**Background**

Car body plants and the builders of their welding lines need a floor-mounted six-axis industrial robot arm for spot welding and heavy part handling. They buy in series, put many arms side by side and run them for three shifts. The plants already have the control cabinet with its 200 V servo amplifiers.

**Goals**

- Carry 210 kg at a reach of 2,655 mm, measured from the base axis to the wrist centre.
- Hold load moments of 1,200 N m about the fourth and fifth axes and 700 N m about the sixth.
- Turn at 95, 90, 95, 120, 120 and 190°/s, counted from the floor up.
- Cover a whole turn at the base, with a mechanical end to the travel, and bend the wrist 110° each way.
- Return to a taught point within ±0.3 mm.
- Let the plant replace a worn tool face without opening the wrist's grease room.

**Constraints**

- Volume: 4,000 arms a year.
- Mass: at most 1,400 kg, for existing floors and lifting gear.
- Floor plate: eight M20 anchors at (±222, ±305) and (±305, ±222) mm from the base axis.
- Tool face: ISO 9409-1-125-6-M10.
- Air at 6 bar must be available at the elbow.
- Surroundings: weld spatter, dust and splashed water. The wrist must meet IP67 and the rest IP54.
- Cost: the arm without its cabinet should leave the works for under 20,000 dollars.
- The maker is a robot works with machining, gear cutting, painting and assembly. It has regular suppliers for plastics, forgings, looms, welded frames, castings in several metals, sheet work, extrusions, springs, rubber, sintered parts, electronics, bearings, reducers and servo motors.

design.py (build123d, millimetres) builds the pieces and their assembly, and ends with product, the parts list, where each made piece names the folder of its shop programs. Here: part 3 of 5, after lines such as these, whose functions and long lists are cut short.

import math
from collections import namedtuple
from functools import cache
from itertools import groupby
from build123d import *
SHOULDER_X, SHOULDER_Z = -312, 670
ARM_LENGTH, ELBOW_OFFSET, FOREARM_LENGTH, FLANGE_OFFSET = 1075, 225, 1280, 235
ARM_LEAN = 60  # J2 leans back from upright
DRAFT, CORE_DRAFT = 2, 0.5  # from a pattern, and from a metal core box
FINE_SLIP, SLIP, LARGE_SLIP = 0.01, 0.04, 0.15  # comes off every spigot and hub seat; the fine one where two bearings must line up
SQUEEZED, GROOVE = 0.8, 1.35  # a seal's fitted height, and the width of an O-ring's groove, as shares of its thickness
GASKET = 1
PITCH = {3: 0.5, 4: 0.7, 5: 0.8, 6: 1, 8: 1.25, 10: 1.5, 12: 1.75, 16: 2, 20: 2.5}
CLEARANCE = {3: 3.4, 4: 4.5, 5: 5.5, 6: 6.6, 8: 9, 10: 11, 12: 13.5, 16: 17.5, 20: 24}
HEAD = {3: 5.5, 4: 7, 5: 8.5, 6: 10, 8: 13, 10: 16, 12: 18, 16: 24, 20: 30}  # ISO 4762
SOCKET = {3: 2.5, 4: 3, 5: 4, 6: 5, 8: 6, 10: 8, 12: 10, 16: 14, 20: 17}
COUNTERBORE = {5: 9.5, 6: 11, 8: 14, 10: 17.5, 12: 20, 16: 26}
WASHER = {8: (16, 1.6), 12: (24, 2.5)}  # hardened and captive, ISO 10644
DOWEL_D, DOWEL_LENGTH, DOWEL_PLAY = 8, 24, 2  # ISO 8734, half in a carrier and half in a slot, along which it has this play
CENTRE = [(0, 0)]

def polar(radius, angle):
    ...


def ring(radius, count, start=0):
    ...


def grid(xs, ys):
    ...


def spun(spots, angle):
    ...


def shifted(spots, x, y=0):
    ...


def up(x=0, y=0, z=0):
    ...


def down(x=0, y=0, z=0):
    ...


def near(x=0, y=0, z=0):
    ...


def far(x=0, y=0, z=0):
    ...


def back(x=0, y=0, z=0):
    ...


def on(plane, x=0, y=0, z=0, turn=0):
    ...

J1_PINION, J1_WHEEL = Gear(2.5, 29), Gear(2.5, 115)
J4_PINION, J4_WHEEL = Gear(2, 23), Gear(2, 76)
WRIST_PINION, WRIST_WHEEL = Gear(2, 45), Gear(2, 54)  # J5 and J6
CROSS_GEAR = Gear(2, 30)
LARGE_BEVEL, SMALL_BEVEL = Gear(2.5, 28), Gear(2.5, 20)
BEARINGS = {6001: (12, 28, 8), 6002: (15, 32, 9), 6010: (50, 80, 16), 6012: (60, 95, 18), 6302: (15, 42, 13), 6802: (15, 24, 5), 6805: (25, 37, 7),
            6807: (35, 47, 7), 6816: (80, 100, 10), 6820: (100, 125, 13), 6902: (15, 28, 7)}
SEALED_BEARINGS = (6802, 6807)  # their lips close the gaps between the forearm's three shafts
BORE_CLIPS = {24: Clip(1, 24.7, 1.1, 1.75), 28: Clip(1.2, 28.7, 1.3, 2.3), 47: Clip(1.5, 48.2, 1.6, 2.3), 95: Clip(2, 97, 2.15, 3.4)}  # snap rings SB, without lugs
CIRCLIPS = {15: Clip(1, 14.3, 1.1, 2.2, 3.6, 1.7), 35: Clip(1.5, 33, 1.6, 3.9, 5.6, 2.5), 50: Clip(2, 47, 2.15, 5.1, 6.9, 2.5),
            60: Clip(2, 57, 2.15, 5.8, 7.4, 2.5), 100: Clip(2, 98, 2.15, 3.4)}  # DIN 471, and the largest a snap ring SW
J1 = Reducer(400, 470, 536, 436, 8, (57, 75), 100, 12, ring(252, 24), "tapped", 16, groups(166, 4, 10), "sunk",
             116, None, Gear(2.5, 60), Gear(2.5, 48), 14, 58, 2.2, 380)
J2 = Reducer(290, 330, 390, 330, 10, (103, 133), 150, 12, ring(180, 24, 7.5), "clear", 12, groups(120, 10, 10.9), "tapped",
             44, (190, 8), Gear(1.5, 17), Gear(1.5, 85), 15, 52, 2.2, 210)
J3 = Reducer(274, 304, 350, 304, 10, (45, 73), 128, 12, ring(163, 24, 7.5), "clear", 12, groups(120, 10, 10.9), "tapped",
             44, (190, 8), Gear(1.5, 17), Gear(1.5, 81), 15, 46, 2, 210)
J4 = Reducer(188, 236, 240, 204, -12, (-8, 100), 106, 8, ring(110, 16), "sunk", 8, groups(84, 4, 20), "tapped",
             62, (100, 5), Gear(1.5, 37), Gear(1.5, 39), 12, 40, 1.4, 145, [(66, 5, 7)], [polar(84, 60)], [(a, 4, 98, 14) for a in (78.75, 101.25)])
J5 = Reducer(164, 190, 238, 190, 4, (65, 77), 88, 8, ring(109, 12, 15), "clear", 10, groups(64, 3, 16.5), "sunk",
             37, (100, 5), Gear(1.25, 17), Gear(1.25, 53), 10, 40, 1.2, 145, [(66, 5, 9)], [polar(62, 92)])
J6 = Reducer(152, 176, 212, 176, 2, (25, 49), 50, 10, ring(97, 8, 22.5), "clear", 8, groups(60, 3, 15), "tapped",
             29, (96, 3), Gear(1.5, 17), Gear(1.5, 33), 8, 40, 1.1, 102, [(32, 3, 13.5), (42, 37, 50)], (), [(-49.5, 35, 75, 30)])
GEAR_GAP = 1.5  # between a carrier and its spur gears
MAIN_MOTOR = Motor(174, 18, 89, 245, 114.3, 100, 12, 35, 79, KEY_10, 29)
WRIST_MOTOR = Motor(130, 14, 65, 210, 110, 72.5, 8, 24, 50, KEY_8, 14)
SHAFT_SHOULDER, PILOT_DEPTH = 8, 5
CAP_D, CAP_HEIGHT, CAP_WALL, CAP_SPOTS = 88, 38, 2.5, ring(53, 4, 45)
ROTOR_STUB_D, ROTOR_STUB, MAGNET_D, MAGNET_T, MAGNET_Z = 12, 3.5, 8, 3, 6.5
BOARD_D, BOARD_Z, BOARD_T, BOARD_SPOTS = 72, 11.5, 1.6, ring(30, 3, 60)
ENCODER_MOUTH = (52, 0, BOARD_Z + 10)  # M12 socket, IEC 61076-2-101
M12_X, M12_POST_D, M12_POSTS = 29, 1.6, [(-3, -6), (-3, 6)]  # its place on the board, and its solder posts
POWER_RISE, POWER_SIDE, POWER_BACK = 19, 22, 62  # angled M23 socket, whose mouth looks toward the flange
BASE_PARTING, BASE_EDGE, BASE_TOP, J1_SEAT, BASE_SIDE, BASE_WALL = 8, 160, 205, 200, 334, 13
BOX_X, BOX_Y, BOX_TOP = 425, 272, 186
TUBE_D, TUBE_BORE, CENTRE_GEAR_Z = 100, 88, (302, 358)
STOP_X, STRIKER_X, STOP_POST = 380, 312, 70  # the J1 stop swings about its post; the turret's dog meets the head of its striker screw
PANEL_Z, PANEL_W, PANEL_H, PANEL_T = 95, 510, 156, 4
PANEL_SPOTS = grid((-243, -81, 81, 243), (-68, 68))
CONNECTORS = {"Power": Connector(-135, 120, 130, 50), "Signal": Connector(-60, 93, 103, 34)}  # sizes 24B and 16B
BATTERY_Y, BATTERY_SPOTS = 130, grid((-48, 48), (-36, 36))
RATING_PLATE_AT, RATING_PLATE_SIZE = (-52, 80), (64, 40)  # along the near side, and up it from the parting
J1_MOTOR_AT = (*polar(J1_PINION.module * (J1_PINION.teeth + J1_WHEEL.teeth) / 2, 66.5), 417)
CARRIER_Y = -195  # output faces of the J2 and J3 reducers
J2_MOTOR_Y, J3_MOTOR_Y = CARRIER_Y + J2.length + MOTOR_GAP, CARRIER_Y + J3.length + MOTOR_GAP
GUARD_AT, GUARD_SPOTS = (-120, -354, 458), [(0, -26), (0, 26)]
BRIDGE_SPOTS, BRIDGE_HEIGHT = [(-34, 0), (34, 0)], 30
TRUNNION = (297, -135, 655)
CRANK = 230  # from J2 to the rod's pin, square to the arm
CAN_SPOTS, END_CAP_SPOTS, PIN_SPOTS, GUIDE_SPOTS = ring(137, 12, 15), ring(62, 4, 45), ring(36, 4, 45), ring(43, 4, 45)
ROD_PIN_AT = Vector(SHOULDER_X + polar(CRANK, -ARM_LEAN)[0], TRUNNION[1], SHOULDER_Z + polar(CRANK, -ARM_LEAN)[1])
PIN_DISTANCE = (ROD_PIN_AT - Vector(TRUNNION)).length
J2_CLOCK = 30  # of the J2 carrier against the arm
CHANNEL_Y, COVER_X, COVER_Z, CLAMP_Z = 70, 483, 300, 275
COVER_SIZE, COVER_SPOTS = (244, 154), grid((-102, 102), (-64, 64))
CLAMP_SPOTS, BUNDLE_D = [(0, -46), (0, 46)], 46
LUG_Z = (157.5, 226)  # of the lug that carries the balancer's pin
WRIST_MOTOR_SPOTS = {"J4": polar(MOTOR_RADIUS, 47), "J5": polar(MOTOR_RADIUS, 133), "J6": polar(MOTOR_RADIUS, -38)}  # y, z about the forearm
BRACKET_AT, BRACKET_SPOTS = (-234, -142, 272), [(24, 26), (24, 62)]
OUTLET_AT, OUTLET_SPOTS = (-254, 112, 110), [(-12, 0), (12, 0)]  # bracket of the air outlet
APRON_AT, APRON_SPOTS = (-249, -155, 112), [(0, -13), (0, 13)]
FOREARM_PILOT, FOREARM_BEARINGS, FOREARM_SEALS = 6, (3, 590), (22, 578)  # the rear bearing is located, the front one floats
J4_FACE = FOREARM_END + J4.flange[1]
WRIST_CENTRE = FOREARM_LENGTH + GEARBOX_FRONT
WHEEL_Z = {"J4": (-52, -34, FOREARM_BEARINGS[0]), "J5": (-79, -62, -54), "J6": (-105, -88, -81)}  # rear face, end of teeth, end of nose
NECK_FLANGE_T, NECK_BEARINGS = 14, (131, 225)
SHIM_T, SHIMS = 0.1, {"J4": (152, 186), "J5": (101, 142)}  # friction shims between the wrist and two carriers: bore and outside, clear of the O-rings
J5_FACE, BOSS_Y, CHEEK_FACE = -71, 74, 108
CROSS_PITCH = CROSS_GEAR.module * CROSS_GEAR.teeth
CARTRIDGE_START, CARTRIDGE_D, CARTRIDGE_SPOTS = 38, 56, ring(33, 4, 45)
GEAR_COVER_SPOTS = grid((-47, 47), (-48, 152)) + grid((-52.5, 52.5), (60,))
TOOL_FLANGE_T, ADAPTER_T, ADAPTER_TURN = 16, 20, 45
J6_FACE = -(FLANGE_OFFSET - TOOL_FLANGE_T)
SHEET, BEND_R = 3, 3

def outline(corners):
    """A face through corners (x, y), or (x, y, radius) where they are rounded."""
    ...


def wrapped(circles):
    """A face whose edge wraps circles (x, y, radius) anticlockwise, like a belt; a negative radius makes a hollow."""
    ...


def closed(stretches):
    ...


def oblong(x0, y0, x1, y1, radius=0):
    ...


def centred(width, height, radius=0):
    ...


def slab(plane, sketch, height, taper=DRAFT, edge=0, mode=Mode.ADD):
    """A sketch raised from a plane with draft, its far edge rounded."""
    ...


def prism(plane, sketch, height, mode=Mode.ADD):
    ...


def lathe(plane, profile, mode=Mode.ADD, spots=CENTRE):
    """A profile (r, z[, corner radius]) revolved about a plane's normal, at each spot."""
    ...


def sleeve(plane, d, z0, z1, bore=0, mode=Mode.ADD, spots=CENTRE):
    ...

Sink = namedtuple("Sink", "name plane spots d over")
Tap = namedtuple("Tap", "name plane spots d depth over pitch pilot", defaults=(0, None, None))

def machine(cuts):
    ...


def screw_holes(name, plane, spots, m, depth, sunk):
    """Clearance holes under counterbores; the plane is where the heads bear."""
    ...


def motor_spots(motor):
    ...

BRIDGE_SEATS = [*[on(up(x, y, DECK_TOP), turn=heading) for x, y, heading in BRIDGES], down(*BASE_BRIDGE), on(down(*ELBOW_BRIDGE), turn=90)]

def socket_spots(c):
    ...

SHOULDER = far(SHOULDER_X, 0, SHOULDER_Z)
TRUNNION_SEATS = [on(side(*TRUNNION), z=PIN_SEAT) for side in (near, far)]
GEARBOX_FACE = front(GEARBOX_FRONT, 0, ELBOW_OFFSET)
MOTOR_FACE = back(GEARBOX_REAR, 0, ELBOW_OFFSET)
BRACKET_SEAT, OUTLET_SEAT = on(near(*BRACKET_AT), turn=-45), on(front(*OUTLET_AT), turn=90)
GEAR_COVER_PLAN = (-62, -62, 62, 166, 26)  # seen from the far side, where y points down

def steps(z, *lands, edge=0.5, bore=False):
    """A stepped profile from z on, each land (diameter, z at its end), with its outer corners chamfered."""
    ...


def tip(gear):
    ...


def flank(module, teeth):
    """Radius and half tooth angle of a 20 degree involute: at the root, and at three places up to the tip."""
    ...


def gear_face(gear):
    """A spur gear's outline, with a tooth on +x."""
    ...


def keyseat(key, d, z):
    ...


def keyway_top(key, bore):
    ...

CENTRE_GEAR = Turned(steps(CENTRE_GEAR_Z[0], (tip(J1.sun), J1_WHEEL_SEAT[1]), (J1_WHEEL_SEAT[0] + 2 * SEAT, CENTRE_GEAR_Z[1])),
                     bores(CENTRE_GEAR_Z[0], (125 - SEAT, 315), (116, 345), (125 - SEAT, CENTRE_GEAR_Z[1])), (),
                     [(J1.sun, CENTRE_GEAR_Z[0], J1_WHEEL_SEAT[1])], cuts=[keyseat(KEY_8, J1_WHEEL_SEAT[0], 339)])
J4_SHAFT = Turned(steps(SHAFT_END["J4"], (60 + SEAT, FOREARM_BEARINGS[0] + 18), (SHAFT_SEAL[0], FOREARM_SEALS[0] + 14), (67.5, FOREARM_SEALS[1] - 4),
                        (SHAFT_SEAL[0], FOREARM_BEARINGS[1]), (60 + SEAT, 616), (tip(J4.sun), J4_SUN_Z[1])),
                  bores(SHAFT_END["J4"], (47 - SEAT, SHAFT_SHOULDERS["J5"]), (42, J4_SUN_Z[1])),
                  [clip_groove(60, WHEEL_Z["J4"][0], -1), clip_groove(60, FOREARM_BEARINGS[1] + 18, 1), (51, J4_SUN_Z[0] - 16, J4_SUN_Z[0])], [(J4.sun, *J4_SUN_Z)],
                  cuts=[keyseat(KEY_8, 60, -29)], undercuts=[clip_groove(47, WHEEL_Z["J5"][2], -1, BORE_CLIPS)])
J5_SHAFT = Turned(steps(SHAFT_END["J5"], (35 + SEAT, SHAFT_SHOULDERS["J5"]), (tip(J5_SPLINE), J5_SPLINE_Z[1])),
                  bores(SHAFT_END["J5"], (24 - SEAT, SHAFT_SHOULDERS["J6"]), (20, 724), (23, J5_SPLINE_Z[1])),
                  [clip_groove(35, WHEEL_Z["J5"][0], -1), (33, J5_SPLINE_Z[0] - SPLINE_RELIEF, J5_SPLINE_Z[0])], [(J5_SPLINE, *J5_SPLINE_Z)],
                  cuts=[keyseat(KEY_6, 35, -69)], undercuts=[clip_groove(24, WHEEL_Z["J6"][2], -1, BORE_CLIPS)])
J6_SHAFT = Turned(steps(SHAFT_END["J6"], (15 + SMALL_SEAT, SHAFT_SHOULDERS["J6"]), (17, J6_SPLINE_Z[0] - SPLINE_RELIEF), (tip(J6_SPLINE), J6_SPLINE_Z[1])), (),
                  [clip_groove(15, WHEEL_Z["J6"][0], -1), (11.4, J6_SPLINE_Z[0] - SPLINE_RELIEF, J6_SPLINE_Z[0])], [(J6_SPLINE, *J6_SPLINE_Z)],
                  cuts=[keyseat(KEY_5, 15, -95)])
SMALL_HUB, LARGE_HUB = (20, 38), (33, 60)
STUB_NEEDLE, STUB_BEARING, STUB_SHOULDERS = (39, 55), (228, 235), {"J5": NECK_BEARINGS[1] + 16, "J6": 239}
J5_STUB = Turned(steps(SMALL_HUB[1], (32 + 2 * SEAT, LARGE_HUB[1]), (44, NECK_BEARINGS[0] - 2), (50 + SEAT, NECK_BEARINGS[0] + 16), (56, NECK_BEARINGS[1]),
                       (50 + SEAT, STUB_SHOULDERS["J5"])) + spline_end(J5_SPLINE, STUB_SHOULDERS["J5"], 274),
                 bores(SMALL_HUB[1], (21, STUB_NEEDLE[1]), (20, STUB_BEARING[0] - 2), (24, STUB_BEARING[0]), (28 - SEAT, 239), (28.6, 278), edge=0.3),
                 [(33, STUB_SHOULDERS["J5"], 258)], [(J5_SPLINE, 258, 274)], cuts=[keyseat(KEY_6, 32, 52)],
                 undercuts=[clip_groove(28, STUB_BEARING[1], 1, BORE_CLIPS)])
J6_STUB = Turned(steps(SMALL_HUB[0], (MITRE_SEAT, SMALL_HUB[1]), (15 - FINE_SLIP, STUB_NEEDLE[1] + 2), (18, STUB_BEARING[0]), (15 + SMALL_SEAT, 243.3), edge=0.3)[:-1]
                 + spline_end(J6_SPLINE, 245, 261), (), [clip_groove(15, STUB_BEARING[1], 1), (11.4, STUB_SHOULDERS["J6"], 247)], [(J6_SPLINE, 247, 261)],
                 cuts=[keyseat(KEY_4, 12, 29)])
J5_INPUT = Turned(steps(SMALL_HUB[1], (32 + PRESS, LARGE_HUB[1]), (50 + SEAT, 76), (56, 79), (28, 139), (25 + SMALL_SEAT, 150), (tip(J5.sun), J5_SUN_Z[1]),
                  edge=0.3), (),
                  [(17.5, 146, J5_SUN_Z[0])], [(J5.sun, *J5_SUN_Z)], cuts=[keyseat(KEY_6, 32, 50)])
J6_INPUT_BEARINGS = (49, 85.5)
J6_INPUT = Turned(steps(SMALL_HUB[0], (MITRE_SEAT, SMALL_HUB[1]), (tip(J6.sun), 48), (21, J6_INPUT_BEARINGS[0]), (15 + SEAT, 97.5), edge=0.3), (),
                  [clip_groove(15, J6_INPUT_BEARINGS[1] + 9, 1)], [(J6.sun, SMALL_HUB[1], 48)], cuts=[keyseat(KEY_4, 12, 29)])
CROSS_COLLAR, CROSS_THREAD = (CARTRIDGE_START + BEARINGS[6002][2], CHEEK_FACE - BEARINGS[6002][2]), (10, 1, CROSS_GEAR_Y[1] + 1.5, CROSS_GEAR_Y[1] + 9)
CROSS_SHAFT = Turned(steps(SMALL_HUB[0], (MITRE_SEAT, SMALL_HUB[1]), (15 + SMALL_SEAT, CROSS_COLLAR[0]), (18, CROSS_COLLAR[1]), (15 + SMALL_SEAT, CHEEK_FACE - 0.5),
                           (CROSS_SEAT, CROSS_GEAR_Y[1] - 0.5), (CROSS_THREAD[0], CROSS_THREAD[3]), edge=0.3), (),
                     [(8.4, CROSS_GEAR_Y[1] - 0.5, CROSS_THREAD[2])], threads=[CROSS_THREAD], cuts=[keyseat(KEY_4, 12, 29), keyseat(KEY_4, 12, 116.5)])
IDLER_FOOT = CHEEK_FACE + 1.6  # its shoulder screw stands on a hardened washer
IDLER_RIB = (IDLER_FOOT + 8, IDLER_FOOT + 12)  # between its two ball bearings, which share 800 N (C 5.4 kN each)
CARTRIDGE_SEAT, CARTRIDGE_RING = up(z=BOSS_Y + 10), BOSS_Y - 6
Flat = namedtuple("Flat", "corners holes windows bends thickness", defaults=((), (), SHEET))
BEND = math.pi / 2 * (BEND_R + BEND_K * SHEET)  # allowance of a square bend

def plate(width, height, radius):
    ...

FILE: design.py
def flat_face(flat):
    with BuildSketch() as blank:
        add(outline(flat.corners))
        for spots, d in flat.holes:
            with Locations(*spots):
                Circle(d / 2, mode=Mode.SUBTRACT)
        for window in flat.windows:
            add(oblong(*window), mode=Mode.SUBTRACT)
    return blank.face()


def folded(flat):
    blank, t = flat_face(flat), flat.thickness
    with BuildPart() as piece:
        for way in (1, -1):
            start, place = 0, Location()
            for x, angle in sorted((b for b in flat.bends if way * b[0] > 0), key=lambda b: abs(b[0])):
                edge = x - way * BEND / 2
                leg = (blank & oblong(min(start, edge), -400, max(start, edge), 400)).face()
                prism(Plane(place), leg, t)
                across = (blank & oblong(x - 1, -400, x + 1, 400)).bounding_box()
                centre = (edge, 0, t + BEND_R if angle > 0 else -BEND_R)
                hinge = Axis(centre, (0, -way * angle, 0))
                revolve(oblong(across.min.Y, 0, across.max.Y, t).moved(place * back(edge).location), hinge.located(place), abs(angle))
                place = place * Pos(centre) * Rot(0, -way * angle, 0) * Pos(-Vector(centre)) * Pos(-way * BEND)
                start = x + way * BEND / 2
            prism(Plane(place), (blank & oblong(min(start, way * 600), -400, max(start, way * 600), 400)).face(), t)
    return piece.part


def hat(span, height, width, hole):
    """A strap with two feet, its crown's underside at z = 0; hole is the distance of its screws from the middle."""
    shoulder = span / 2 - BEND_R + BEND / 2
    heel = shoulder + height - SHEET - 2 * BEND_R + BEND
    screw = heel + BEND / 2 + hole - (span / 2 + SHEET + BEND_R)
    return Flat(plate(2 * (screw + 11), width, 4), [([(-screw, 0), (screw, 0)], CLEARANCE[6])], (), [(-heel, 90), (heel, 90), (-shoulder, -90), (shoulder, -90)])


AIR_SPOT = (15, 30)
FUSE_SPOT = (50, -30)
PANEL_TAPS = [spot for c in CONNECTORS.values() for spot in shifted(socket_spots(c), c.y)] + shifted(BATTERY_SPOTS, BATTERY_Y)  # M4
PANEL = Flat(plate(PANEL_W, PANEL_H, 8),
             [(PANEL_SPOTS, CLEARANCE[6]), ([AIR_SPOT], 20.5), ([FUSE_SPOT], 12.5), (PANEL_TAPS, 4)],
             [*[(c.y - 18, 3.5 - c.length / 2, c.y + 18, c.length / 2 - 3.5, 3) for c in CONNECTORS.values()], (BATTERY_Y - 39, -39, BATTERY_Y + 39, 39, 8)],
             thickness=PANEL_T)
RATING_PLATE = Flat(plate(*RATING_PLATE_SIZE, 2), (), thickness=1)
ARM_COVER = Flat(plate(*COVER_SIZE, 14), [(COVER_SPOTS, CLEARANCE[6])])
END_CAP = Flat(plate(156, 156, 78), [(END_CAP_SPOTS, CLEARANCE[6])], thickness=6)
CABLE_CLAMP = hat(BUNDLE_D, BUNDLE_D, 44, CLAMP_SPOTS[1][1])

TIE_BRIDGE = hat(30, BRIDGE_HEIGHT, 26, BRIDGE_SPOTS[1][0])
GUARD_TURN = 78  # its flat's x points up the guard
GUARD = Flat([(-37, -29, 4), (63, -11), (63, 26), (128, 26, 4), (128, 74, 4), (-37, 74, 4)], [(spun(GUARD_SPOTS, -GUARD_TURN), CLEARANCE[8])],
             [(86, 33, 92, 49, 1.5), (116, 52, 122, 68, 1.5)], [(70, -90)])
BRACKET_REACH = 146  # between its two bends
BRACKET = Flat([(16, 8, 5), (16, 78, 5), (-40, 78), (-120, 35), (-BRACKET_REACH - 44, 35), (-BRACKET_REACH - 84, 0, 6), (-BRACKET_REACH - 44, -35), (-120, -35),
               (-40, 8)],
               [(shifted(BRACKET_SPOTS, -BRACKET_SPOTS[0][0]), CLEARANCE[8])], [(-142, -22, -130, -18, 1.5), (-142, 18, -130, 22, 1.5)],
               [(-21, 90), (-21 - BRACKET_REACH, -90)])
APRON = Flat([(-17, -40, 5), (54, -40, 5), (54, 24, 5), (-17, 24, 5)], [(APRON_SPOTS, CLEARANCE[6])])
OUTLET_BEND, OUTLET_HOLE = 82, (104, 77)
OUTLET = Flat([(-22, -10, 5), (24, -10, 5), (70, 58), (124, 58, 5), (124, 96, 5), (50, 96, 5), (-22, 12, 5)], [(OUTLET_SPOTS, CLEARANCE[6]), ([OUTLET_HOLE], 20.5)],
              (),
              [(OUTLET_BEND, -90)])
COVER_GASKET = Flat([(x, y + 52, r) for x, y, r in plate(124, 228, GEAR_COVER_PLAN[4])], [(GEAR_COVER_SPOTS, CLEARANCE[6])], [(-45, -47, 45, 158, 44)], (),
                    GASKET)
CAP_GASKET = Flat(plate(CAP_D + 4, CAP_D + 4, 9), [(CAP_SPOTS, CLEARANCE[4])], [(-40, -40, 40, 40, 32)], (), GASKET)


def make_connector_panel():
    return folded(PANEL)


def make_rating_plate():
    return folded(RATING_PLATE)


def make_arm_cover():
    return folded(ARM_COVER)


def make_end_cap():
    return folded(END_CAP)


def make_cable_clamp():
    return folded(CABLE_CLAMP)


def make_tie_bridge():
    return folded(TIE_BRIDGE)


def make_cable_guard():
    return folded(GUARD)


def make_elbow_bracket():
    return folded(BRACKET)


def make_elbow_apron():
    return folded(APRON)


def make_outlet_bracket():
    return folded(OUTLET)


def make_cover_gasket():
    return folded(COVER_GASKET)


def make_cap_gasket():
    return folded(CAP_GASKET)


# ======================================================================== Encoder cap and board

@cache
def cap_skin():
    with BuildPart() as skin:
        slab(up(), octagon(CAP_D / 2, CAP_D / 2 + 2, 12), CAP_HEIGHT, 3, 6)
        slab(up(), centred(CAP_D + 4, CAP_D + 4, 9), 3)
    return skin.part


def octagon(flat, corner, radius):
    """Half widths across the square's flats and across its cut corners."""
    short = corner * math.sqrt(2) - flat
    return outline([(*spot, radius) for turn in (0, 90, 180, 270) for spot in spun([(flat, -short), (flat, short)], turn)])


CAP_NOTCH = [(-10.5, -1), (10.5, -1), (9, ENCODER_MOUTH[2] + 9, 2), (-9, ENCODER_MOUTH[2] + 9, 2)]  # slides over the socket's collar


def make_encoder_cap():
    with BuildPart() as cap:
        add(cap_skin())
        slab(up(), octagon(CAP_D / 2 - CAP_WALL, CAP_D / 2 + 2 - CAP_WALL, 12 - CAP_WALL), CAP_HEIGHT - CAP_WALL, 3, 6 - CAP_WALL, Mode.SUBTRACT)
        prism(back(CAP_D / 2 - 8), outline(CAP_NOTCH), 14, Mode.SUBTRACT)
        sleeve(up(), CLEARANCE[4], 0, 3, mode=Mode.SUBTRACT, spots=CAP_SPOTS)
    return cap.part


def make_encoder_board():
    with BuildPart() as board:
        sleeve(up(), BOARD_D, 0, BOARD_T)
        sleeve(up(), 3.2, 0, BOARD_T, mode=Mode.SUBTRACT, spots=BOARD_SPOTS)
        sleeve(up(M12_X), M12_POST_D, 0, BOARD_T, mode=Mode.SUBTRACT, spots=M12_POSTS)
    return board.part


# ======================================================================== Bought: standard parts

@cache
def cap_screw(m, length):
    lead = min(0.12 * m, 0.6)
    with BuildPart() as screw:
        lathe(up(), [(0, -length), (m / 2 - lead, -length), (m / 2, lead - length), (m / 2, 0), (HEAD[m] / 2, 0), (HEAD[m] / 2, 0.9 * m), (HEAD[m] / 2 - 0.1 * m, m),
              (0, m)])
        hexagon(SOCKET[m], 0.45 * m, m, Mode.SUBTRACT)
    return screw.part


def washer_screw(m, length):
    """z = 0 is the underside of its captive washer."""
    d, t = WASHER[m]
    with BuildPart() as screw:
        add(cap_screw(m, length).moved(Pos(0, 0, t)))
        sleeve(up(), d, 0, t)
    return screw.part


def hexagon(across, z0, z1, mode=Mode.ADD):
    prism(up(z=z0), outline(ring(across / math.sqrt(3), 6)), z1 - z0, mode)


def make_ring(bore, d, height, inner_edge=0, outer_edge=0):
    with BuildPart() as piece:
        lathe(up(), [(bore / 2, 0, inner_edge), (d / 2, 0, outer_edge), (d / 2, height, outer_edge), (bore / 2, height, inner_edge)])
    return piece.part


def make_nut(m, across, height):
    with BuildPart() as nut:
        hexagon(across, 0, height)
        sleeve(up(), m, 0, height, mode=Mode.SUBTRACT)
    return nut.part


@cache
def bearing_rings(number):
    bore, d, width = BEARINGS[number]
    race, track, side = bore + 0.4 * (d - bore), bore + 0.7 * (d - bore), 0.3 * width
    with BuildPart() as inner:
        add(make_ring(bore, race + 0.2, width, inner_edge=0.45))
        sleeve(up(), track, side, width - side, race)
    with BuildPart() as outer:
        add(make_ring(race + 0.3, d, width, outer_edge=0.45))
        sleeve(up(), track + 0.1, side - 0.05, width - side + 0.05, mode=Mode.SUBTRACT)
    return inner.part, outer.part


def make_circlip(d):
    c, gap = CIRCLIPS[d], 0.06 * d
    with BuildPart() as clip:
        if c.lug:
            sleeve(up(), c.groove + 2 * c.lug, 0, c.thickness, c.groove)
            prism(up(), oblong(0, -gap - 2 * c.hole, d, gap + 2 * c.hole), c.thickness, Mode.INTERSECT)
        sleeve(up(), c.groove + 2 * c.band, 0, c.thickness, c.groove)
        prism(up(), oblong(0, -gap, d, gap), c.thickness, Mode.SUBTRACT)
        if c.hole:
            radius = (c.groove + c.lug) / 2
            angle = math.degrees(math.asin((gap + c.hole) / radius))
            sleeve(up(), c.hole, 0, c.thickness, mode=Mode.SUBTRACT, spots=[polar(radius, angle), polar(radius, -angle)])
    return clip.part


def make_bore_clip(d):
    c = BORE_CLIPS[d]
    with BuildPart() as clip:
        sleeve(up(), c.groove, 0, c.thickness, c.groove - 2 * c.band)
        prism(up(), oblong(0, -0.12 * d, d, 0.12 * d), c.thickness, Mode.SUBTRACT)
    return clip.part


def make_key(key):
    with BuildPart() as piece:
        prism(up(z=-key.seat), centred(key.length, key.width, key.width / 2), key.height)
    return piece.part


def make_o_ring(bore, cord=2):
    with BuildPart() as seal:
        Torus((bore + cord) / 2, cord / 2)
    return seal.part


def make_lip_seal(shaft, d, width):
    """Its lip is smaller than the shaft, and its rubber jacket larger than the seat."""
    return make_ring(shaft - 0.4, d + 0.3, width)


def make_eye_bolt():
    """DIN 580 M20."""
    with BuildPart() as bolt:
        lathe(up(), [(0, -30), (8.5, -30), (10, -28.5), (10, 0), (20, 0), (20, 6.3), (4.5, 14), (0, 14)])
        with Locations(near(z=35)):
            Torus(28, 8)
    return bolt.part


def make_grease_nipple():
    """DIN 71412 A, M10 x 1."""
    with BuildPart() as nipple:
        lathe(up(), [(0, -5.5), (5, -5.5), (5, 3), (2.2, 5), (3.25, 8), (2, 10.5), (0, 10.5)])
        hexagon(11, 0, 3)
    return nipple.part


def make_screw_plug():
    """DIN 908 M10 x 1."""
    with BuildPart() as plug:
        lathe(up(), [(0, -8), (5, -8), (5, 0), (7, 0), (7, 3), (0, 3)])
        hexagon(5, -2, 3, Mode.SUBTRACT)
    return plug.part


def make_shoulder_screw(d, length, m, thread_length, head_d, head, socket):
    """ISO 7379; z = 0 is the foot of its shoulder."""
    r, top = (d - SLIP) / 2, length + head
    with BuildPart() as screw:
        lathe(up(), [(0, -thread_length), (m / 2, -thread_length), (m / 2, 0), (r, 0), (r, length), (head_d / 2, length), (head_d / 2, top), (0, top)])
        hexagon(socket, top - 0.6 * head, top, Mode.SUBTRACT)
    return screw.part


def make_dowel(d, length):
    with BuildPart() as pin:
        lathe(up(), [(0, 0), *[(x / 2, z) for x, z in steps(0, (d, length), edge=1)], (0, length)])
    return pin.part


def make_friction_shim(axis):
    """z = 0 is the output face of the axis's carrier."""
    r, (bore, d) = DRIVES[axis].reducer, SHIMS[axis]
    with BuildPart() as shim:
        sleeve(up(), d, -SHIM_T, 0, bore)
        sleeve(up(), CLEARANCE[r.carrier_m], -SHIM_T, 0, mode=Mode.SUBTRACT, spots=r.carrier_spots)
        sleeve(up(), DOWEL_D + 1, -SHIM_T, 0, mode=Mode.SUBTRACT, spots=r.dowel)
    return shim.part


@cache
def make_mitre_gear(gear, face, hub, hub_d, bore, key):
    """A stock mitre gear, its apex at the origin and a tooth on +x."""
    cone, m = gear.module * gear.teeth / math.sqrt(2), gear.module
    toe = (cone - face) / cone

    def spot(along, height):
        return (along + height) / math.sqrt(2), (along - height) / math.sqrt(2)

    root, *side = flank(m, gear.teeth * math.sqrt(2))
    gap_angle = 180 / (gear.teeth * math.sqrt(2))
    wall = [Vector(*polar(r, gap_angle - a)) - Vector(cone, 0) for r, a in (root, *side)]
    other = [Vector(p.X, -p.Y) for p in wall]
    gap = closed([[other[0]], other[1:], [other[-1] + Vector(1, 0)], [wall[-1] + Vector(1, 0)], wall[:0:-1], [wall[0]]])
    toe_root, heel_root = spot(cone * toe, -1.7 * m * toe), spot(cone, -1.7 * m)
    with BuildPart() as space:
        loft([gap.scale(f, (0, 0, 0)).moved(Plane((spot(cone * f, 0)[0], 0, spot(cone * f, 0)[1]), (1, 0, -1), (1, 0, 1)).location) for f in (toe - 0.02, 1.02)],
             ruled=True)
    with BuildPart() as piece:
        lathe(up(), [(bore / 2, hub[0]), (toe_root[0] - 0.5, hub[0]), toe_root, spot(cone * toe, m * toe), spot(cone, m), heel_root,
                     (hub_d / 2 + 2, heel_root[1]), (hub_d / 2 + 2, hub[1] - 1), (hub_d / 2, hub[1]), (bore / 2, hub[1])])
        add([space.part.moved(Rot(0, 0, 360 * (k + 0.5) / gear.teeth)) for k in range(gear.teeth)], mode=Mode.SUBTRACT)
        prism(up(), oblong(0, -key.width / 2, keyway_top(key, bore), key.width / 2), hub[1], Mode.SUBTRACT)
    return piece.part


# ======================================================================== Bought: cycloidal reducers

def crank_radius(r):
    return r.sun.module * (r.sun.teeth + r.planet.teeth) / 2


def race_d(r):
    return r.carrier_d + 2 * round(0.03 * r.carrier_d)


def pin_circle(r):
    """Radius of the circle of pins, and of each pin."""
    return r.carrier_d / 2 + 1, 2 * r.throw + 0.6


def cam_d(r):
    return round(0.13 * r.carrier_d)


def journal_d(r):
    return round(cam_d(r) - 2 * r.throw - 1)


def post(r, grow=0):
    """Section of one of the three posts that tie the carrier's plates through the discs."""
    corner = round(0.03 * r.carrier_d)
    outer = pin_circle(r)[0] - pin_circle(r)[1] - 2 * r.throw - max(4, 0.022 * r.carrier_d) - corner
    inner = max(r.bore / 2 + 3 * r.throw + 6, 0.23 * r.carrier_d) + corner
    return wrapped([(*polar(radius, 60 + angle), corner + grow) for radius,
                   angle in ((inner, -10), (outer, -22), (outer, -8), (outer, 8), (outer, 22), (inner, 10))])


def case_screw_seat(r):
    return r.flange[1] - 37 if r.case_hole == "sunk" else r.flange[0]


def carrier_screw_seat(r):
    return r.length - (24 if r is J1 else r.carrier_m + 1)


def carrier_thread(r):
    return min(2.3 * r.carrier_m, 0.3 * r.length)


def seal_cord(r):
    """Thickness of the O-ring in the carrier's output face."""
    return 3 if r.seal_d > 200 else 2


def make_reducer_case(r):
    length, (circle, pin) = r.length, pin_circle(r)
    end, race, lip = max(length, r.flange[1] + 6), race_d(r) / 2, r.carrier_d / 2 + 1
    body, spigot = (r.body_d - LARGE_SLIP) / 2, (r.spigot_d - LARGE_SLIP) / 2
    with BuildPart() as case:
        lathe(up(), [(race, r.start), (body, r.start), (body, r.flange[0]), (r.flange_d / 2, r.flange[0]), (r.flange_d / 2, r.flange[1]),
                     (spigot, r.flange[1]), (spigot, end), (lip, end), (lip, 0.84 * length), (race, 0.84 * length),
                     (race, 0.7 * length), (circle, 0.7 * length), (circle, 0.3 * length), (race, 0.3 * length)])
        sleeve(up(), 2 * pin, 0.3 * length + 0.5, 0.7 * length - 0.5, spots=ring(circle, r.pins, 90))
        sleeve(up(z=r.flange[1]), r.spigot_d + 1, 2, 4.7, r.spigot_d - 3.2, Mode.SUBTRACT)
        sleeve(up(), r.case_m if r.case_hole == "tapped" else CLEARANCE[r.case_m], *r.flange, mode=Mode.SUBTRACT, spots=r.case_spots)
        if r.case_hole == "sunk":
            sleeve(up(), COUNTERBORE[r.case_m], r.start, case_screw_seat(r), mode=Mode.SUBTRACT, spots=r.case_spots)
            sleeve(up(z=r.flange[1]), r.flange_d + 1, -32, -27, r.flange_d - 5, Mode.SUBTRACT)
        for plane, (angle, _, radius, z) in zip(case_plugs(r), r.plugs):
            machine([Sink("plug seat", plane, CENTRE, 16, 5), Tap("grease plug", plane, CENTRE, 10, 8, pitch=1)])
            start = plane.from_local_coords((0, 0, 9))
            run = Vector(*polar(radius, angle), z) - start
            sleeve(Plane(start, z_dir=run), 5, 0, run.length, mode=Mode.SUBTRACT)
    return case.part


def case_plugs(r):
    return [Plane((*polar(r.flange_d / 2 - 2, angle), z), z_dir=(*polar(1, angle), 0)) for angle, z, *_ in r.plugs]


def make_reducer_carrier(r):
    length, rim, bore = r.length, (r.carrier_d - LARGE_SLIP) / 2, r.bore / 2
    seat, cord = r.carrier_d / 2 - 3, seal_cord(r)
    with BuildPart() as carrier:
        lathe(up(), [(bore, 0), (rim - 0.5, 0), (rim, 0.5), (rim, 0.16 * length), (seat, 0.16 * length), (seat, 0.3 * length), (bore, 0.3 * length)])
        for turn in (0, 120, 240):
            prism(on(up(z=0.3 * length), turn=turn), post(r), 0.4 * length)
        lathe(up(), [(bore, 0.7 * length), (seat, 0.7 * length), (seat, 0.84 * length), (rim, 0.84 * length), (rim, length), (bore, length)])
        sleeve(up(), journal_d(r), 0, length, mode=Mode.SUBTRACT, spots=ring(crank_radius(r), 3))
        for d, z0, z1 in [*r.seats, *([(r.pilot[0], 0, r.pilot[1])] if r.pilot else [])]:
            sleeve(up(), d, z0, z1, mode=Mode.SUBTRACT)
        sleeve(up(), r.seal_d + (1 + GROOVE) * cord, 0, SQUEEZED * cord, r.seal_d + (1 - GROOVE) * cord, Mode.SUBTRACT)
        if r.dowel:
            sleeve(up(), DOWEL_D, 0, DOWEL_LENGTH / 2, mode=Mode.SUBTRACT, spots=r.dowel)
        if r.carrier_hole == "tapped":
            sleeve(up(), r.carrier_m, 0, carrier_thread(r), mode=Mode.SUBTRACT, spots=r.carrier_spots)
        else:
            machine(screw_holes("screw", up(z=carrier_screw_seat(r)), r.carrier_spots, r.carrier_m, length, length))
    return carrier.part


def make_cycloid_disc(r):
    """One lobe fewer than the case has pins; its crank's throw points along +y."""
    (circle, pin), lobes = pin_circle(r), r.pins - 1

    def edge_point(t):
        path = Vector(*polar(circle, 90 + t)) - Vector(*polar(r.throw, 90 + r.pins * t))
        normal = Vector(*polar(circle, 90 + t)) - Vector(*polar(r.throw * r.pins, 90 + r.pins * t))
        return path - normal.normalized() * (pin + 0.15)

    lobe = Edge.make_spline([edge_point(360 / lobes * f) for f in (0, 0.04, 0.1, 0.2, 0.35, 0.5, 0.65, 0.8, 0.9, 0.96, 1)])
    with BuildPart() as piece:
        prism(up(), Face(Wire([lobe.rotate(Axis.Z, 360 * k / lobes) for k in range(lobes)])), 0.2 * r.length - 1)
        sleeve(up(), r.bore + 2 * r.throw + 2, 0, r.length, mode=Mode.SUBTRACT)
        sleeve(up(), cam_d(r), 0, r.length, mode=Mode.SUBTRACT, spots=ring(crank_radius(r), 3))
        for turn in (0, 120, 240):
            prism(on(up(), turn=turn), post(r, r.throw + 0.5), r.length, Mode.SUBTRACT)
    return piece.part


def make_crank(r):
    length = r.length
    with BuildPart() as crank:
        sleeve(up(), journal_d(r) - 0.06, 0.14 * length, length + GEAR_GAP)
        sleeve(up(), journal_d(r) - 3, length + GEAR_GAP, length + GEAR_GAP + r.face)
        sleeve(up(y=r.throw), cam_d(r) - 0.08, 0.3 * length + 0.1, 0.5 * length)
        sleeve(up(y=-r.throw), cam_d(r) - 0.08, 0.5 * length, 0.7 * length - 0.1)
    return crank.part


def make_spur_gear(r):
    with BuildPart() as gear:
        prism(up(), gear_face(r.planet), r.face)
        sleeve(up(), journal_d(r) - 3, 0, r.face, mode=Mode.SUBTRACT)
        sleeve(up(), round(0.55 * tip(r.planet)), r.face - 2, r.face, mode=Mode.SUBTRACT)
    return gear.part


# ======================================================================== Bought: servo motors and sockets

def motor_journal(m):
    return m.shaft_d + 10


def power_mouth(m):
    return m.square / 2 + POWER_RISE, POWER_SIDE, m.length - POWER_BACK


def make_motor_housing(m):
    half, journal = m.square / 2, motor_journal(m) / 2
    x, y, z = power_mouth(m)
    with BuildPart() as housing:
        prism(up(), octagon(half, m.bolt_r + 12, 3), m.flange)
        prism(up(), octagon(half - 1, m.corner - 1, 5), m.length)
        prism(up(z=0.2 * m.length), octagon(half, m.corner, 5), 0.52 * m.length)
        prism(up(z=m.length - 16), octagon(half, m.corner, 5), 16)
        sleeve(up(), m.pilot - SLIP, -PILOT_DEPTH, 0)
        sleeve(up(), m.pilot + 1, -4.2, -1.5, m.pilot - 3.2, Mode.SUBTRACT)
        prism(up(z=z + 14), oblong(half - 20, y - 14, x + 13, y + 14, 5), 28)
        sleeve(up(x, y), 23, z, z + 14, 20)
        sleeve(up(x, y), 16, z + 1, z + 14)
        sleeve(up(z=m.length), 8, 0, BOARD_Z, spots=BOARD_SPOTS)
        rear = m.length - 16
        lathe(up(), [(0, -9), (journal + 0.3, -9), (journal + 0.3, 2), (journal + 14, 2), (journal + 14, 14), (half - 9, 14), (half - 9, rear - 2),
              (journal + 14, rear - 2),
                     (journal + 14, rear + 10), (6.5, rear + 10), (6.5, m.length), (0, m.length)], Mode.SUBTRACT)
        sleeve(up(), CLEARANCE[m.bolt_m], 0, m.flange, mode=Mode.SUBTRACT, spots=motor_spots(m))
        sleeve(up(z=m.length), 4, -10, 0, mode=Mode.SUBTRACT, spots=CAP_SPOTS)
        sleeve(up(z=m.length), 3, -2, BOARD_Z, mode=Mode.SUBTRACT, spots=BOARD_SPOTS)
    return housing.part


def make_motor_stator(m):
    """The lamination stack, with the winding's heads at both ends."""
    outer, inner, end = m.square / 2 - 9, 0.28 * m.square + 0.6, 0.7 * m.length
    with BuildPart() as stator:
        lathe(up(), [(inner + 2, 18, 4), (outer - 4, 18, 4), (outer - 4, 34), (outer, 34), (outer, end - 16), (outer - 4, end - 16), (outer - 4, end, 4),
              (inner + 2, end, 4),
                     (inner + 2, end - 16), (inner, end - 16), (inner, 34), (inner + 2, 34)])
    return stator.part


def make_motor_rotor(m):
    with BuildPart() as rotor:
        shaft = steps(-m.shaft, (m.shaft_d - 0.02, -SHAFT_SHOULDER), (motor_journal(m) - 0.04, 14), (motor_journal(m) + 6, 34),
                      (0.56 * m.square, 0.7 * m.length - 16),
                      (motor_journal(m) + 6, m.length - 18), (motor_journal(m) - 0.04, m.length - 7), (ROTOR_STUB_D, m.length + ROTOR_STUB))
        lathe(up(), [(0, -m.shaft), *[(d / 2, z) for d, z in shaft], (0, m.length + ROTOR_STUB)])
        add(make_key(m.key).moved(keyseat(m.key, m.shaft_d, -(m.shaft + SHAFT_SHOULDER) / 2).plane.location))
        sleeve(up(z=-m.shaft), 8, 0, 20, mode=Mode.SUBTRACT)
    return rotor.part


def make_motor_brake(m):
    """Coil body, armature and friction plate of the spring-applied brake."""
    outer, inner, start, end = m.square / 2 - 9, motor_journal(m) / 2 + 3.5, 0.7 * m.length + 5, m.length - 18
    with BuildPart() as brake:
        lathe(up(), [(inner, start), (outer - 4, start), (outer - 4, start + 5), (outer - 12, start + 5), (outer - 12, start + 10), (outer, start + 10),
              (outer, end), (inner, end)])
    return brake.part


def make_encoder_socket():
    """An angled M12 socket on the board's edge; z = 0 is the motor's rear face."""
    x, _, z = ENCODER_MOUTH
    with BuildPart() as socket:
        prism(up(z=BOARD_Z + BOARD_T), oblong(22, -8, 39.5, 8), 16)
        sleeve(back(0, 0, z), 12, 39.5, x)
        sleeve(back(0, 0, z), 9, 45, x, mode=Mode.SUBTRACT)
    return socket.part


def make_socket_collar():
    """The socket's rubber collar, which the cap's notch squeezes onto the gasket."""
    z = ENCODER_MOUTH[2]
    with BuildPart() as collar:
        prism(back(39.5, 0, SQUEEZED * GASKET), outline([(-11.2, 0), (11.2, 0), (9.7, z + 9.7, 2), (-9.7, z + 9.7, 2)]), 5.5)
        sleeve(back(0, 0, z), 12, 39.5, 45, mode=Mode.SUBTRACT)
    return collar.part


def make_panel_socket(c):
    """A bulkhead housing with its insert and lever; z = 0 is the panel's face."""
    with BuildPart() as socket:
        prism(up(), centred(43, c.screws + 10, 4), 4)
        prism(up(), centred(43, c.length, 6), 28)
        prism(up(z=-12), centred(34, c.length - 9, 3), 12)
        for x in (-23, 23):
            prism(up(x, 0, 12), centred(3, c.length - 3, 1), 12)
            sleeve(back(x - 1.5), 20, 0, 3, spots=grid((4.5 - c.length / 2, c.length / 2 - 4.5), [20]))
        sleeve(up(), CLEARANCE[4], 0, 4, mode=Mode.SUBTRACT, spots=socket_spots(c))
    return socket.part


def make_hood(c):
    """The tall hood of a cabinet cable, with its gland."""
    r = c.gland / 2
    with BuildPart() as hood:
        slab(up(z=28), centred(42.6, c.length, 6), 76, 1, 5)
        prism(on(up(z=104), turn=30), outline(ring(c.gland / math.sqrt(3), 6)), 8)
        lathe(up(), [(0, 112), (r - 3, 112), (r - 3, 120), (r, 120), (r, 140, 5), (0, 140)])
    return hood.part


def make_battery_box():
    """Panel case for four D cells (IEC R20); z = 0 is the panel's face."""
    with BuildPart() as box:
        prism(up(), centred(110, 88, 6), 4)
        prism(up(z=-58), centred(76, 76, 8), 70)
        sleeve(up(), 34.4, -49.5, 12, mode=Mode.SUBTRACT, spots=CELL_SPOTS)
        sleeve(up(), 5, -2, 12, mode=Mode.SUBTRACT)
        sleeve(up(), CLEARANCE[4], 0, 4, mode=Mode.SUBTRACT, spots=BATTERY_SPOTS)
    return box.part


def make_battery_lid():
    with BuildPart() as lid:
        slab(up(z=12), centred(76, 76, 8), 6, edge=2)
        sleeve(up(), CLEARANCE[5], 12, 18, mode=Mode.SUBTRACT)
    return lid.part


CELL_SPOTS = grid((-18, 18), (-18, 18))


def make_fuse_holder():
    """Panel holder for a 5 x 20 fuse (IEC 60127), its cap outside; z = 0 is the panel's face."""
    with BuildPart() as holder:
        lathe(up(), [(0, -30), (5, -30), (5, -12), (6, -12), (6, 0), (7.5, 0), (7.5, 3), (6, 3), (6, 11, 1), (0, 11)])
    return holder.part


def make_air_fitting():
    """Bulkhead union for an 8 mm hose."""
    with BuildPart() as union:
        sleeve(up(), 20, -22, 22)
        hexagon(24, 0, 6)
        sleeve(up(), 5, -22, 22, mode=Mode.SUBTRACT)
    return union.part


# ======================================================================== Where things stand

def point(frame, x=0, y=0, z=0):
    return [round(v, 4) for v in (frame * Pos(x, y, z)).position]


def way(frame, x=0, y=0, z=1):
    return [round(v, 6) for v in ((frame * Pos(x, y, z)).position - frame.position).normalized()]


def at_spots(frame, spots, z=0):
    return [frame * Pos(x, y, z) for x, y in spots]


def contact(frame, other):
    """The angle, in a gear's frame, at which it meets the gear of the other frame, and the way its teeth run there."""
    toward = (frame.inverse() * other * Pos(0, 0, 1)).position
    angle = math.degrees(math.atan2(toward.Y, toward.X))
    return angle, Vector(way(frame, *polar(1, angle + 90), 0))


def sense(frame, other):
    return round(contact(frame, other)[1].dot(contact(other, frame)[1]))


def meshed(frame, gear, other, other_gear):
    """The frame, turned until its gear has a gap where the other has a tooth."""
    lead = -sense(frame, other) * contact(other, frame)[0] * other_gear.teeth / 360
    return frame * Rot(0, 0, contact(frame, other)[0] + (lead + 0.5) * 360 / gear.teeth)


FLIP = Rot(180, 0, 0)
HERE = Location()
ARM = near(SHOULDER_X, 0, SHOULDER_Z).location * Rot(0, 0, 90 - ARM_LEAN)
ELBOW = Pos((ARM * Pos(ARM_LENGTH)).position)
FOREARM = ELBOW * GEARBOX_FACE.location
WRIST = Pos((FOREARM * Pos(0, 0, WRIST_CENTRE)).position)
FLANGE = WRIST * on(down(z=J6_FACE), turn=-ADAPTER_TURN).location
ADAPTER_FACE = FLANGE * Pos(0, 0, TOOL_FLANGE_T + ADAPTER_T) * Rot(0, 0, ADAPTER_TURN)
STOP_AT = Pos(STOP_X, 0, BOX_TOP)
CAN = Plane(TRUNNION, Vector(0, 1, 0).cross(ROD_PIN_AT - Vector(TRUNNION)), ROD_PIN_AT - Vector(TRUNNION)).location
ROD_AT = CAN * Pos(0, 0, PIN_DISTANCE)
EYE_AT = ROD_AT * Plane((0, 0, 0), (0, 0, 1), (0, -1, 0)).location
PIN_AT = ARM * Pos(0, -CRANK, LUG_Z[1])
PANEL_AT = back(BOX_X, 0, PANEL_Z).location
PANEL_FACE = PANEL_AT * Pos(0, 0, PANEL_T)
BATTERY_AT = PANEL_FACE * Pos(BATTERY_Y)
RATING_PLACE = near(0, -BASE_SIDE, BASE_PARTING).location * Rot(-DRAFT, 0, 0) * Pos(*RATING_PLATE_AT)
GUARD_PLACE = near(*GUARD_AT).location
BRACKET_PLACE = ELBOW * BRACKET_SEAT.location
APRON_PLACE = ELBOW * near(*APRON_AT).location
OUTLET_PLACE = ELBOW * OUTLET_SEAT.location
UNIONS = [PANEL_FACE * Pos(*AIR_SPOT),
          OUTLET_PLACE * back(OUTLET_BEND - BEND / 2 + BEND_R + SHEET, OUTLET_HOLE[1], OUTLET_BEND + BEND / 2 - BEND_R - OUTLET_HOLE[0]).location]
BRIDGE_PLACES = [frame * seat.location for frame, seat in zip((HERE, HERE, HERE, ELBOW), BRIDGE_SEATS)]
BRIDGE_LINKS = ["turret", "turret", "base", "elbow"]
COVER_PLACE = ARM * Pos(COVER_X, CHANNEL_Y, COVER_Z)
ROUND_COVER_AT = WRIST * near(y=J5_FACE - J5.flange[1]).location
GEAR_COVER_AT = WRIST * far(y=CHEEK_FACE + SQUEEZED * GASKET).location
CARTRIDGES = [WRIST * far(z=z).location for z in (0, -2 * CROSS_PITCH)]
CARTRIDGE_SCREWS = [seat for frame in CARTRIDGES for seat in at_spots(frame * CARTRIDGE_SEAT.location, CARTRIDGE_SPOTS)]

# Each axis: its reducer, the reducer's frame, and the links that carry the reducer's case and its carrier
Drive = namedtuple("Drive", "reducer frame case carrier")
DRIVES = {
    "J1": Drive(J1, Pos(0, 0, J1_SEAT), "turret", "base"),
    "J2": Drive(J2, ARM * Pos(0, 0, -CARRIER_Y) * Rot(0, 0, J2_CLOCK) * FLIP, "turret", "arm"),
    "J3": Drive(J3, ARM * Pos(ARM_LENGTH, 0, -CARRIER_Y) * FLIP, "elbow", "arm"),
    "J4": Drive(J4, FOREARM * down(z=J4_FACE).location, "elbow", "wrist"),
    "J5": Drive(J5, WRIST * near(y=J5_FACE).location, "tilt", "wrist"),
    "J6": Drive(J6, FLANGE * FLIP, "tilt", "flange"),
}
MAIN_AXES, WRIST_AXES = ("J1", "J2", "J3"), ("J4", "J5", "J6")
MOTOR = {name: MAIN_MOTOR if name in MAIN_AXES else WRIST_MOTOR for name in DRIVES}
MOTOR_LINK = {name: "turret" if name in ("J1", "J2") else "elbow" for name in DRIVES}
MOTOR_AT = {  # x points at the sockets
    "J1": Pos(J1_MOTOR_AT) * Rot(0, 0, 180),
    "J2": on(SHOULDER, z=J2_MOTOR_Y).location,
    "J3": ELBOW * on(far(y=J3_MOTOR_Y), turn=180).location,
    **{name: ELBOW * on(MOTOR_FACE, *spot, turn=-90 * (name == "J5")).location for name, spot in WRIST_MOTOR_SPOTS.items()},
}

# Every shaft, from the motors on to the reducers: its frame, its gear, and the shaft and gear that this meshes with
STUBS = FOREARM * down(z=WRIST_CENTRE).location
SHAFTS = {"J1 centre gear": HERE, "J2 rotor": MOTOR_AT["J2"], "J3 rotor": MOTOR_AT["J3"], "J4 shaft": FOREARM, "J5 shaft": STUBS, "J6 shaft": STUBS}
MESHES = [
    ("J1 rotor", MOTOR_AT["J1"], J1_PINION, "J1 centre gear", J1_WHEEL),
    ("J4 rotor", MOTOR_AT["J4"], J4_PINION, "J4 shaft", J4_WHEEL),
    ("J5 rotor", MOTOR_AT["J5"], WRIST_PINION, "J5 shaft", WRIST_WHEEL),
    ("J6 rotor", MOTOR_AT["J6"], WRIST_PINION, "J6 shaft", WRIST_WHEEL),
    ("J5 input", WRIST * near().location, LARGE_BEVEL, "J5 shaft", LARGE_BEVEL),
    ("upper cross shaft", CARTRIDGES[0], SMALL_BEVEL, "J6 shaft", SMALL_BEVEL),
    ("idler", WRIST * far(z=-CROSS_PITCH).location, CROSS_GEAR, "upper cross shaft", CROSS_GEAR),
    ("lower cross shaft", CARTRIDGES[1], CROSS_GEAR, "idler", CROSS_GEAR),
    ("J6 input", WRIST * down(z=-2 * CROSS_PITCH).location, SMALL_BEVEL, "lower cross shaft", SMALL_BEVEL),
]
for shaft_name, shaft_frame, own_gear, mate_name, mate_gear in MESHES:
    SHAFTS[shaft_name] = meshed(shaft_frame, own_gear, SHAFTS[mate_name], mate_gear)
SUN_SHAFT = {"J1": "J1 centre gear", "J2": "J2 rotor", "J3": "J3 rotor", "J4": "J4 shaft", "J5": "J5 input", "J6": "J6 input"}
CROSS_SHAFTS = ["upper cross shaft", "lower cross shaft"]

# ======================================================================== Parts list

YELLOW, GREY, BLACK = "#e3cb2d paint", "#555b5f paint", "blackened steel"
PIECES, COPIES = {}, {}  # each piece's entry in the product; each copy's body and place
FLOATING = {"Wrist motor bearing-2": "J5 rotor by J4", "Wrist motor bearing-3": "J6 rotor by J4", "Wrist motor bearing-6": "J6 rotor by J5",
            "Bearing 6902 inner ring-1": "J6 shaft by J5"}


def put(name, entry, shape, body, places):
    """Enters a piece in the parts list and gives its copies; body is one name for all of them, or one for each."""
    places = places if isinstance(places, list) else [places]
    PIECES[name] = {"folder": name.lower().replace(" ", "_"), **entry} if "bought" not in entry else entry
    for k, place in enumerate(places):
        copy = f"{name}-{k + 1}"
        COPIES[copy] = (FLOATING.get(copy, body if isinstance(body, str) else body[k]), place)
    return [place * shape for place in places]


def thread(d, frame, z0, z1, male=False, pitch=None):
    return {"male": male, "d": d, "pitch": pitch or PITCH[d], "from": point(frame, z=z0), "to": point(frame, z=z1)}

def tapped(d, spots, z0, z1):
    return [thread(d, Pos(x, y), z0, z1) for x, y in spots]


def turned_threads(spec):
    return [thread(d, HERE, z0, z1, True, pitch) for d, pitch, z0, z1 in spec.threads]


def made(material, finish, **more):
    return {"material": material, "finish": finish, **more}


def bought(name, grams, finish="steel", material="steel", **more):
    return {"bought": name, "material": material, "finish": finish, "grams": round(grams, 1), **more}


def screws(name, m, length, body, places):
    return put(name, {"bought": f"ISO4762 M{m}x{length}", "finish": BLACK}, cap_screw(m, length), body, places)


def washer_screws(name, m, length, body, places):
    """For heads that bear on aluminium."""
    shape, label = washer_screw(m, length), f"socket head screw with captive hardened washer, ISO 10644, M{m} x {length}, class 10.9"
    return put(name, bought(label, shape.volume * 0.00785, BLACK, threads=[thread(m, HERE, WASHER[m][1] - length, 0, True)]), shape, body, places)


def bearings(name, number):
    """The inner or the outer rings of one size, each on the body of the copy that it is pressed to."""
    outer, seats = name.endswith("outer ring"), SEATS[number]
    shape, kind = bearing_rings(number)[outer], f"{number}{'-2RS' * (number in SEALED_BEARINGS)}"
    entry = bought("deep groove ball bearing {} C3, {} x {} x {}".format(kind, *BEARINGS[number]), shape.volume * 0.0056)
    return put(name, entry, shape, [COPIES[seat[outer]][0] for seat in seats], [seat[2] for seat in seats])


def bearing_fits():
    fits = [[race, mate, "press"] for number, seats in SEATS.items() for k, seat in enumerate(seats, 1) for race, mate in zip(bearing(number, k), seat)]
    sliding = ("Bearing 6012 outer ring-2", "Bearing 6001 inner ring-1", "Bearing 6001 inner ring-2")
    return [fit for fit in fits if fit[0] not in (*FLOATING, *sliding)]


def circlips(name, d, body, places):
    shape = make_circlip(d)
    label = "{} {} x {}, groove {} x {}".format("shaft circlip DIN 471" if CIRCLIPS[d].lug else "shaft snap ring SW", d, *CIRCLIPS[d])
    return put(name, bought(label, shape.volume * 0.00785, BLACK, "spring steel", flexible=True), shape, body, places)


def bore_clip(name, d, body, place):
    shape = make_bore_clip(d)
    label = "bore snap ring SB {} x {}, without lugs, groove {} x {}".format(d, *BORE_CLIPS[d])
    return put(name, bought(label, shape.volume * 0.00785, BLACK, "spring steel", flexible=True), shape, body, place)


def connector(name):
    """The socket or the plug of one of the two connectors on the base's panel."""
    kind, half = name.split()
    c, label = CONNECTORS[kind], CONNECTOR_LABELS[kind] + ": bulkhead housing, hood and locking lever"
    shape, grams, finish = (make_panel_socket(c), 2.8, "aluminium") if half == "socket" else (make_hood(c), 3.7, "#9aa0a4 paint")  # for each mm of length
    return put(name, bought(label, grams * c.length, finish, "aluminium"), shape, "base", PANEL_FACE * Pos(c.y))


KEYED = [("J4 shaft", FOREARM, J4_SHAFT), ("J1 centre gear", HERE, CENTRE_GEAR), ("J5 shaft", FOREARM, J5_SHAFT), ("J6 shaft", FOREARM, J6_SHAFT), ("J5 shaft", STUBS, J5_STUB),
         ("J6 shaft", STUBS, J6_STUB),
         ("J5 input", SHAFTS["J5 input"], J5_INPUT), *[(n, SHAFTS[n], CROSS_SHAFT) for n in CROSS_SHAFTS], ("J6 input", SHAFTS["J6 input"], J6_INPUT)]


def keys(name, key):
    seats = [(body, frame * cut.plane.location) for body, frame, shaft in KEYED for cut in shaft.cuts if (cut.width, cut.length) == (key.width, key.length)]
    shape = make_key(key)
    return put(name, bought("parallel key DIN 6885 A {} x {} x {}".format(*key), shape.volume * 0.00785), shape, [s[0] for s in seats], [s[1] for s in seats])


def ratio(name):
    """Turns of a reducer's input against its carrier, for one turn of its case."""
    r = DRIVES[name].reducer
    return -r.pins * r.planet.teeth / r.sun.teeth


def reducer_part(name):
    """One kind of part of a bought reducer, such as "J2 crank"."""
    axis, part = name.split(" ", 1)
    r, frame, case, carrier = DRIVES[axis]
    cranks, crank_bodies = at_spots(frame, ring(crank_radius(r), 3)), [f"{axis} crank {k}" for k in (1, 2, 3)]
    label = f"two-stage cycloidal reducer for {axis}, {r.flange_d} x {r.length}, {1 - ratio(axis):.1f}:1, with main bearings and seals"

    def unit(shape, body, places, finish="steel", material="steel", **more):
        density = 0.0063 if material == "steel" else 0.0015  # with their rollers and grease rooms, such reducers weigh four fifths of solid steel
        return put(name, bought(label, shape.volume * density, finish, material, **more), shape, body, places)

    match part:
        case "reducer case":
            holes = tapped(r.case_m, r.case_spots, *r.flange) * (r.case_hole == "tapped") + [thread(10, p.location, 0, -8, pitch=1) for p in case_plugs(r)]
            return unit(make_reducer_case(r), case, frame, BLACK, threads=holes)
        case "reducer carrier":
            return unit(make_reducer_carrier(r), carrier, frame, BLACK, threads=tapped(r.carrier_m, r.carrier_spots, 0,
                        carrier_thread(r)) * (r.carrier_hole == "tapped"))
        case "cycloid disc":
            middle = frame * Pos(0, 0, r.length / 2)
            return unit(make_cycloid_disc(r), [f"{axis} disc 1", f"{axis} disc 2"], [middle * side * Pos(0, r.throw, 0.3 - 0.2 * r.length) for side in (HERE, FLIP)])
        case "crank":
            return unit(make_crank(r), crank_bodies, cranks)
        case "spur gear":
            return unit(make_spur_gear(r), crank_bodies, [meshed(c * Pos(0, 0, r.length + GEAR_GAP), r.planet, SHAFTS[SUN_SHAFT[axis]], r.sun) for c in cranks])
        case "main bearing":
            return unit(make_ring(r.carrier_d - 5.95, race_d(r), 0.14 * r.length - 0.05), case,
                        [frame * Pos(0, 0, 0.3 * r.length) * FLIP, frame * Pos(0, 0, 0.7 * r.length)])
        case "oil seal":
            return unit(make_ring(r.carrier_d - LARGE_SLIP, race_d(r), 0.07 * r.length), case, frame * Pos(0, 0, max(r.start, 2)), "brown rubber", "rubber FKM")
        case "O-ring":
            return unit(make_o_ring(r.spigot_d - 3.2), case, frame * Pos(0, 0, r.flange[1] + 3.35), "black rubber", "rubber NBR")
        case "face O-ring":
            return unit(make_o_ring(r.seal_d, seal_cord(r)), carrier, frame * Pos(0, 0, (SQUEEZED - 0.5) * seal_cord(r)), "black rubber", "rubber NBR")


def motor_part(name):
    """One kind of part of the three bought motors of a size, such as "Wrist motor rotor"."""
    size, _, part = name.split(" ", 2)
    axes = MAIN_AXES if size == "Main" else WRIST_AXES
    m, frames, links = MOTOR[axes[0]], [MOTOR_AT[a] for a in axes], [MOTOR_LINK[a] for a in axes]
    label = f"AC servo motor, {m.square} flange, {'30 N m, 5.5 kW, 4000' if size == 'Main' else '12 N m, 2.7 kW, 3000'} rpm, 200 V, with 90 V spring brake"

    def unit(share, *look, **more):
        return bought(label, 1000 * m.kg * share, *look, **more)

    match part:
        case "housing":
            holes = tapped(4, CAP_SPOTS, m.length, m.length - 10) + tapped(3, BOARD_SPOTS, m.length + BOARD_Z, m.length - 2)
            return put(name, unit(0.18, "#23252b paint", "aluminium", threads=holes), make_motor_housing(m), links, frames)
        case "stator":
            return put(name, unit(0.37, "copper"), make_motor_stator(m), links, frames)
        case "rotor":
            return put(name, unit(0.26, threads=tapped(8, CENTRE, -m.shaft, 20 - m.shaft)), make_motor_rotor(m), rotors(axes), [SHAFTS[n] for n in rotors(axes)])
        case "brake":
            return put(name, unit(0.17), make_motor_brake(m), links, frames)
        case "bearing":
            return put(name, unit(0.01), make_ring(motor_journal(m), motor_journal(m) + 28, 11.95), links * 2,
                       [f * Pos(0, 0, z) for z in (2, m.length - 17.95) for f in frames])
        case "O-ring":
            return put(name, unit(0.0001, "black rubber", "rubber NBR"), make_o_ring(m.pilot - 3.2), links, [f * Pos(0, 0, -2.85) for f in frames])


def rotors(axes):
    return [f"{a} rotor" for a in axes]


def on_shafts(names, z=0):
    return [SHAFTS[n] * Pos(0, 0, z) for n in names]


def case_screws(axis, length):
    r, frame, case, _ = DRIVES[axis]
    return screws(f"{axis} case screw", r.case_m, length, case, [p * FLIP for p in at_spots(frame, r.case_spots, case_screw_seat(r))])


def carrier_screws(axis, length):
    r, frame, _, carrier = DRIVES[axis]
    return screws(f"{axis} carrier screw", r.carrier_m, length, carrier, at_spots(frame, r.carrier_spots, carrier_screw_seat(r)))


def on_motors(axes, spots, z, rear=True):
    """Bodies and places of what stands at these spots of each motor, z behind its rear face or its flange's face."""
    return [MOTOR_LINK[a] for a in axes for _ in spots], [p for a in axes for p in at_spots(MOTOR_AT[a], spots, z + rear * MOTOR[a].length)]


IRON, ALUMINIUM, SHEET_STEEL = made("ductile iron", YELLOW), made("aluminium A356", YELLOW), made("steel DC01", YELLOW)
RUBBER = made("rubber NBR", "black rubber")
GEAR_STEEL, SHAFT_STEEL, BLACK_STEEL = made("case-hardening steel 16MnCr5", "steel"), made("alloy steel 42CrMo4", "steel"), made("steel C45", BLACK)
SEATS = {  # each ball bearing's shaft, housing and place
    6820: [("Cable tube-1", "Centre gear-1", Pos(0, 0, z)) for z in (CENTRE_GEAR_Z[0], CENTRE_GEAR_Z[1] - 13)],
    6012: [("J4 shaft-1", "Forearm-1", FOREARM * Pos(0, 0, z)) for z in FOREARM_BEARINGS],
    6807: [("J5 shaft-1", "J4 shaft-1", FOREARM * Pos(0, 0, WHEEL_Z["J5"][2]))],
    6802: [("J6 shaft-1", "J5 shaft-1", FOREARM * Pos(0, 0, WHEEL_Z["J6"][2]))],
    6902: [("J6 stub shaft-1", "J5 stub shaft-1", STUBS * Pos(0, 0, STUB_BEARING[0]))],
    6302: [("J6 input shaft-1", "J6 reducer carrier-1", SHAFTS["J6 input"] * Pos(0, 0, J6_INPUT_BEARINGS[0]))],
    6001: [("Idler screw-1", "Idler gear-1", SHAFTS["idler"] * Pos(0, 0, z)) for z in (IDLER_FOOT, IDLER_RIB[1])],
    6010: [*[("J5 stub shaft-1", "Wrist body-1", STUBS * Pos(0, 0, z)) for z in NECK_BEARINGS],
           ("J5 input shaft-1", "Wrist body-1", SHAFTS["J5 input"] * Pos(0, 0, LARGE_HUB[1]))],
    6805: [("J5 input shaft-1", "J5 reducer carrier-1", SHAFTS["J5 input"] * Pos(0, 0, 139))],
    6002: [(f"Cross shaft-{k}", f"Bearing cartridge-{k}", frame * Pos(0, 0, z)) for k, frame in enumerate(CARTRIDGES, 1) for z in (CARTRIDGE_START, CROSS_COLLAR[1])]
    + [("J6 input shaft-1", "J6 reducer carrier-1", SHAFTS["J6 input"] * Pos(0, 0, J6_INPUT_BEARINGS[1]))],
    6816: [("Bearing cartridge-1", "Tilt housing-1", CARTRIDGES[0] * Pos(0, 0, CHEEK_FACE - 10))],
}
PIN_PLACES = [*(seat.location for seat in TRUNNION_SEATS), PIN_AT]
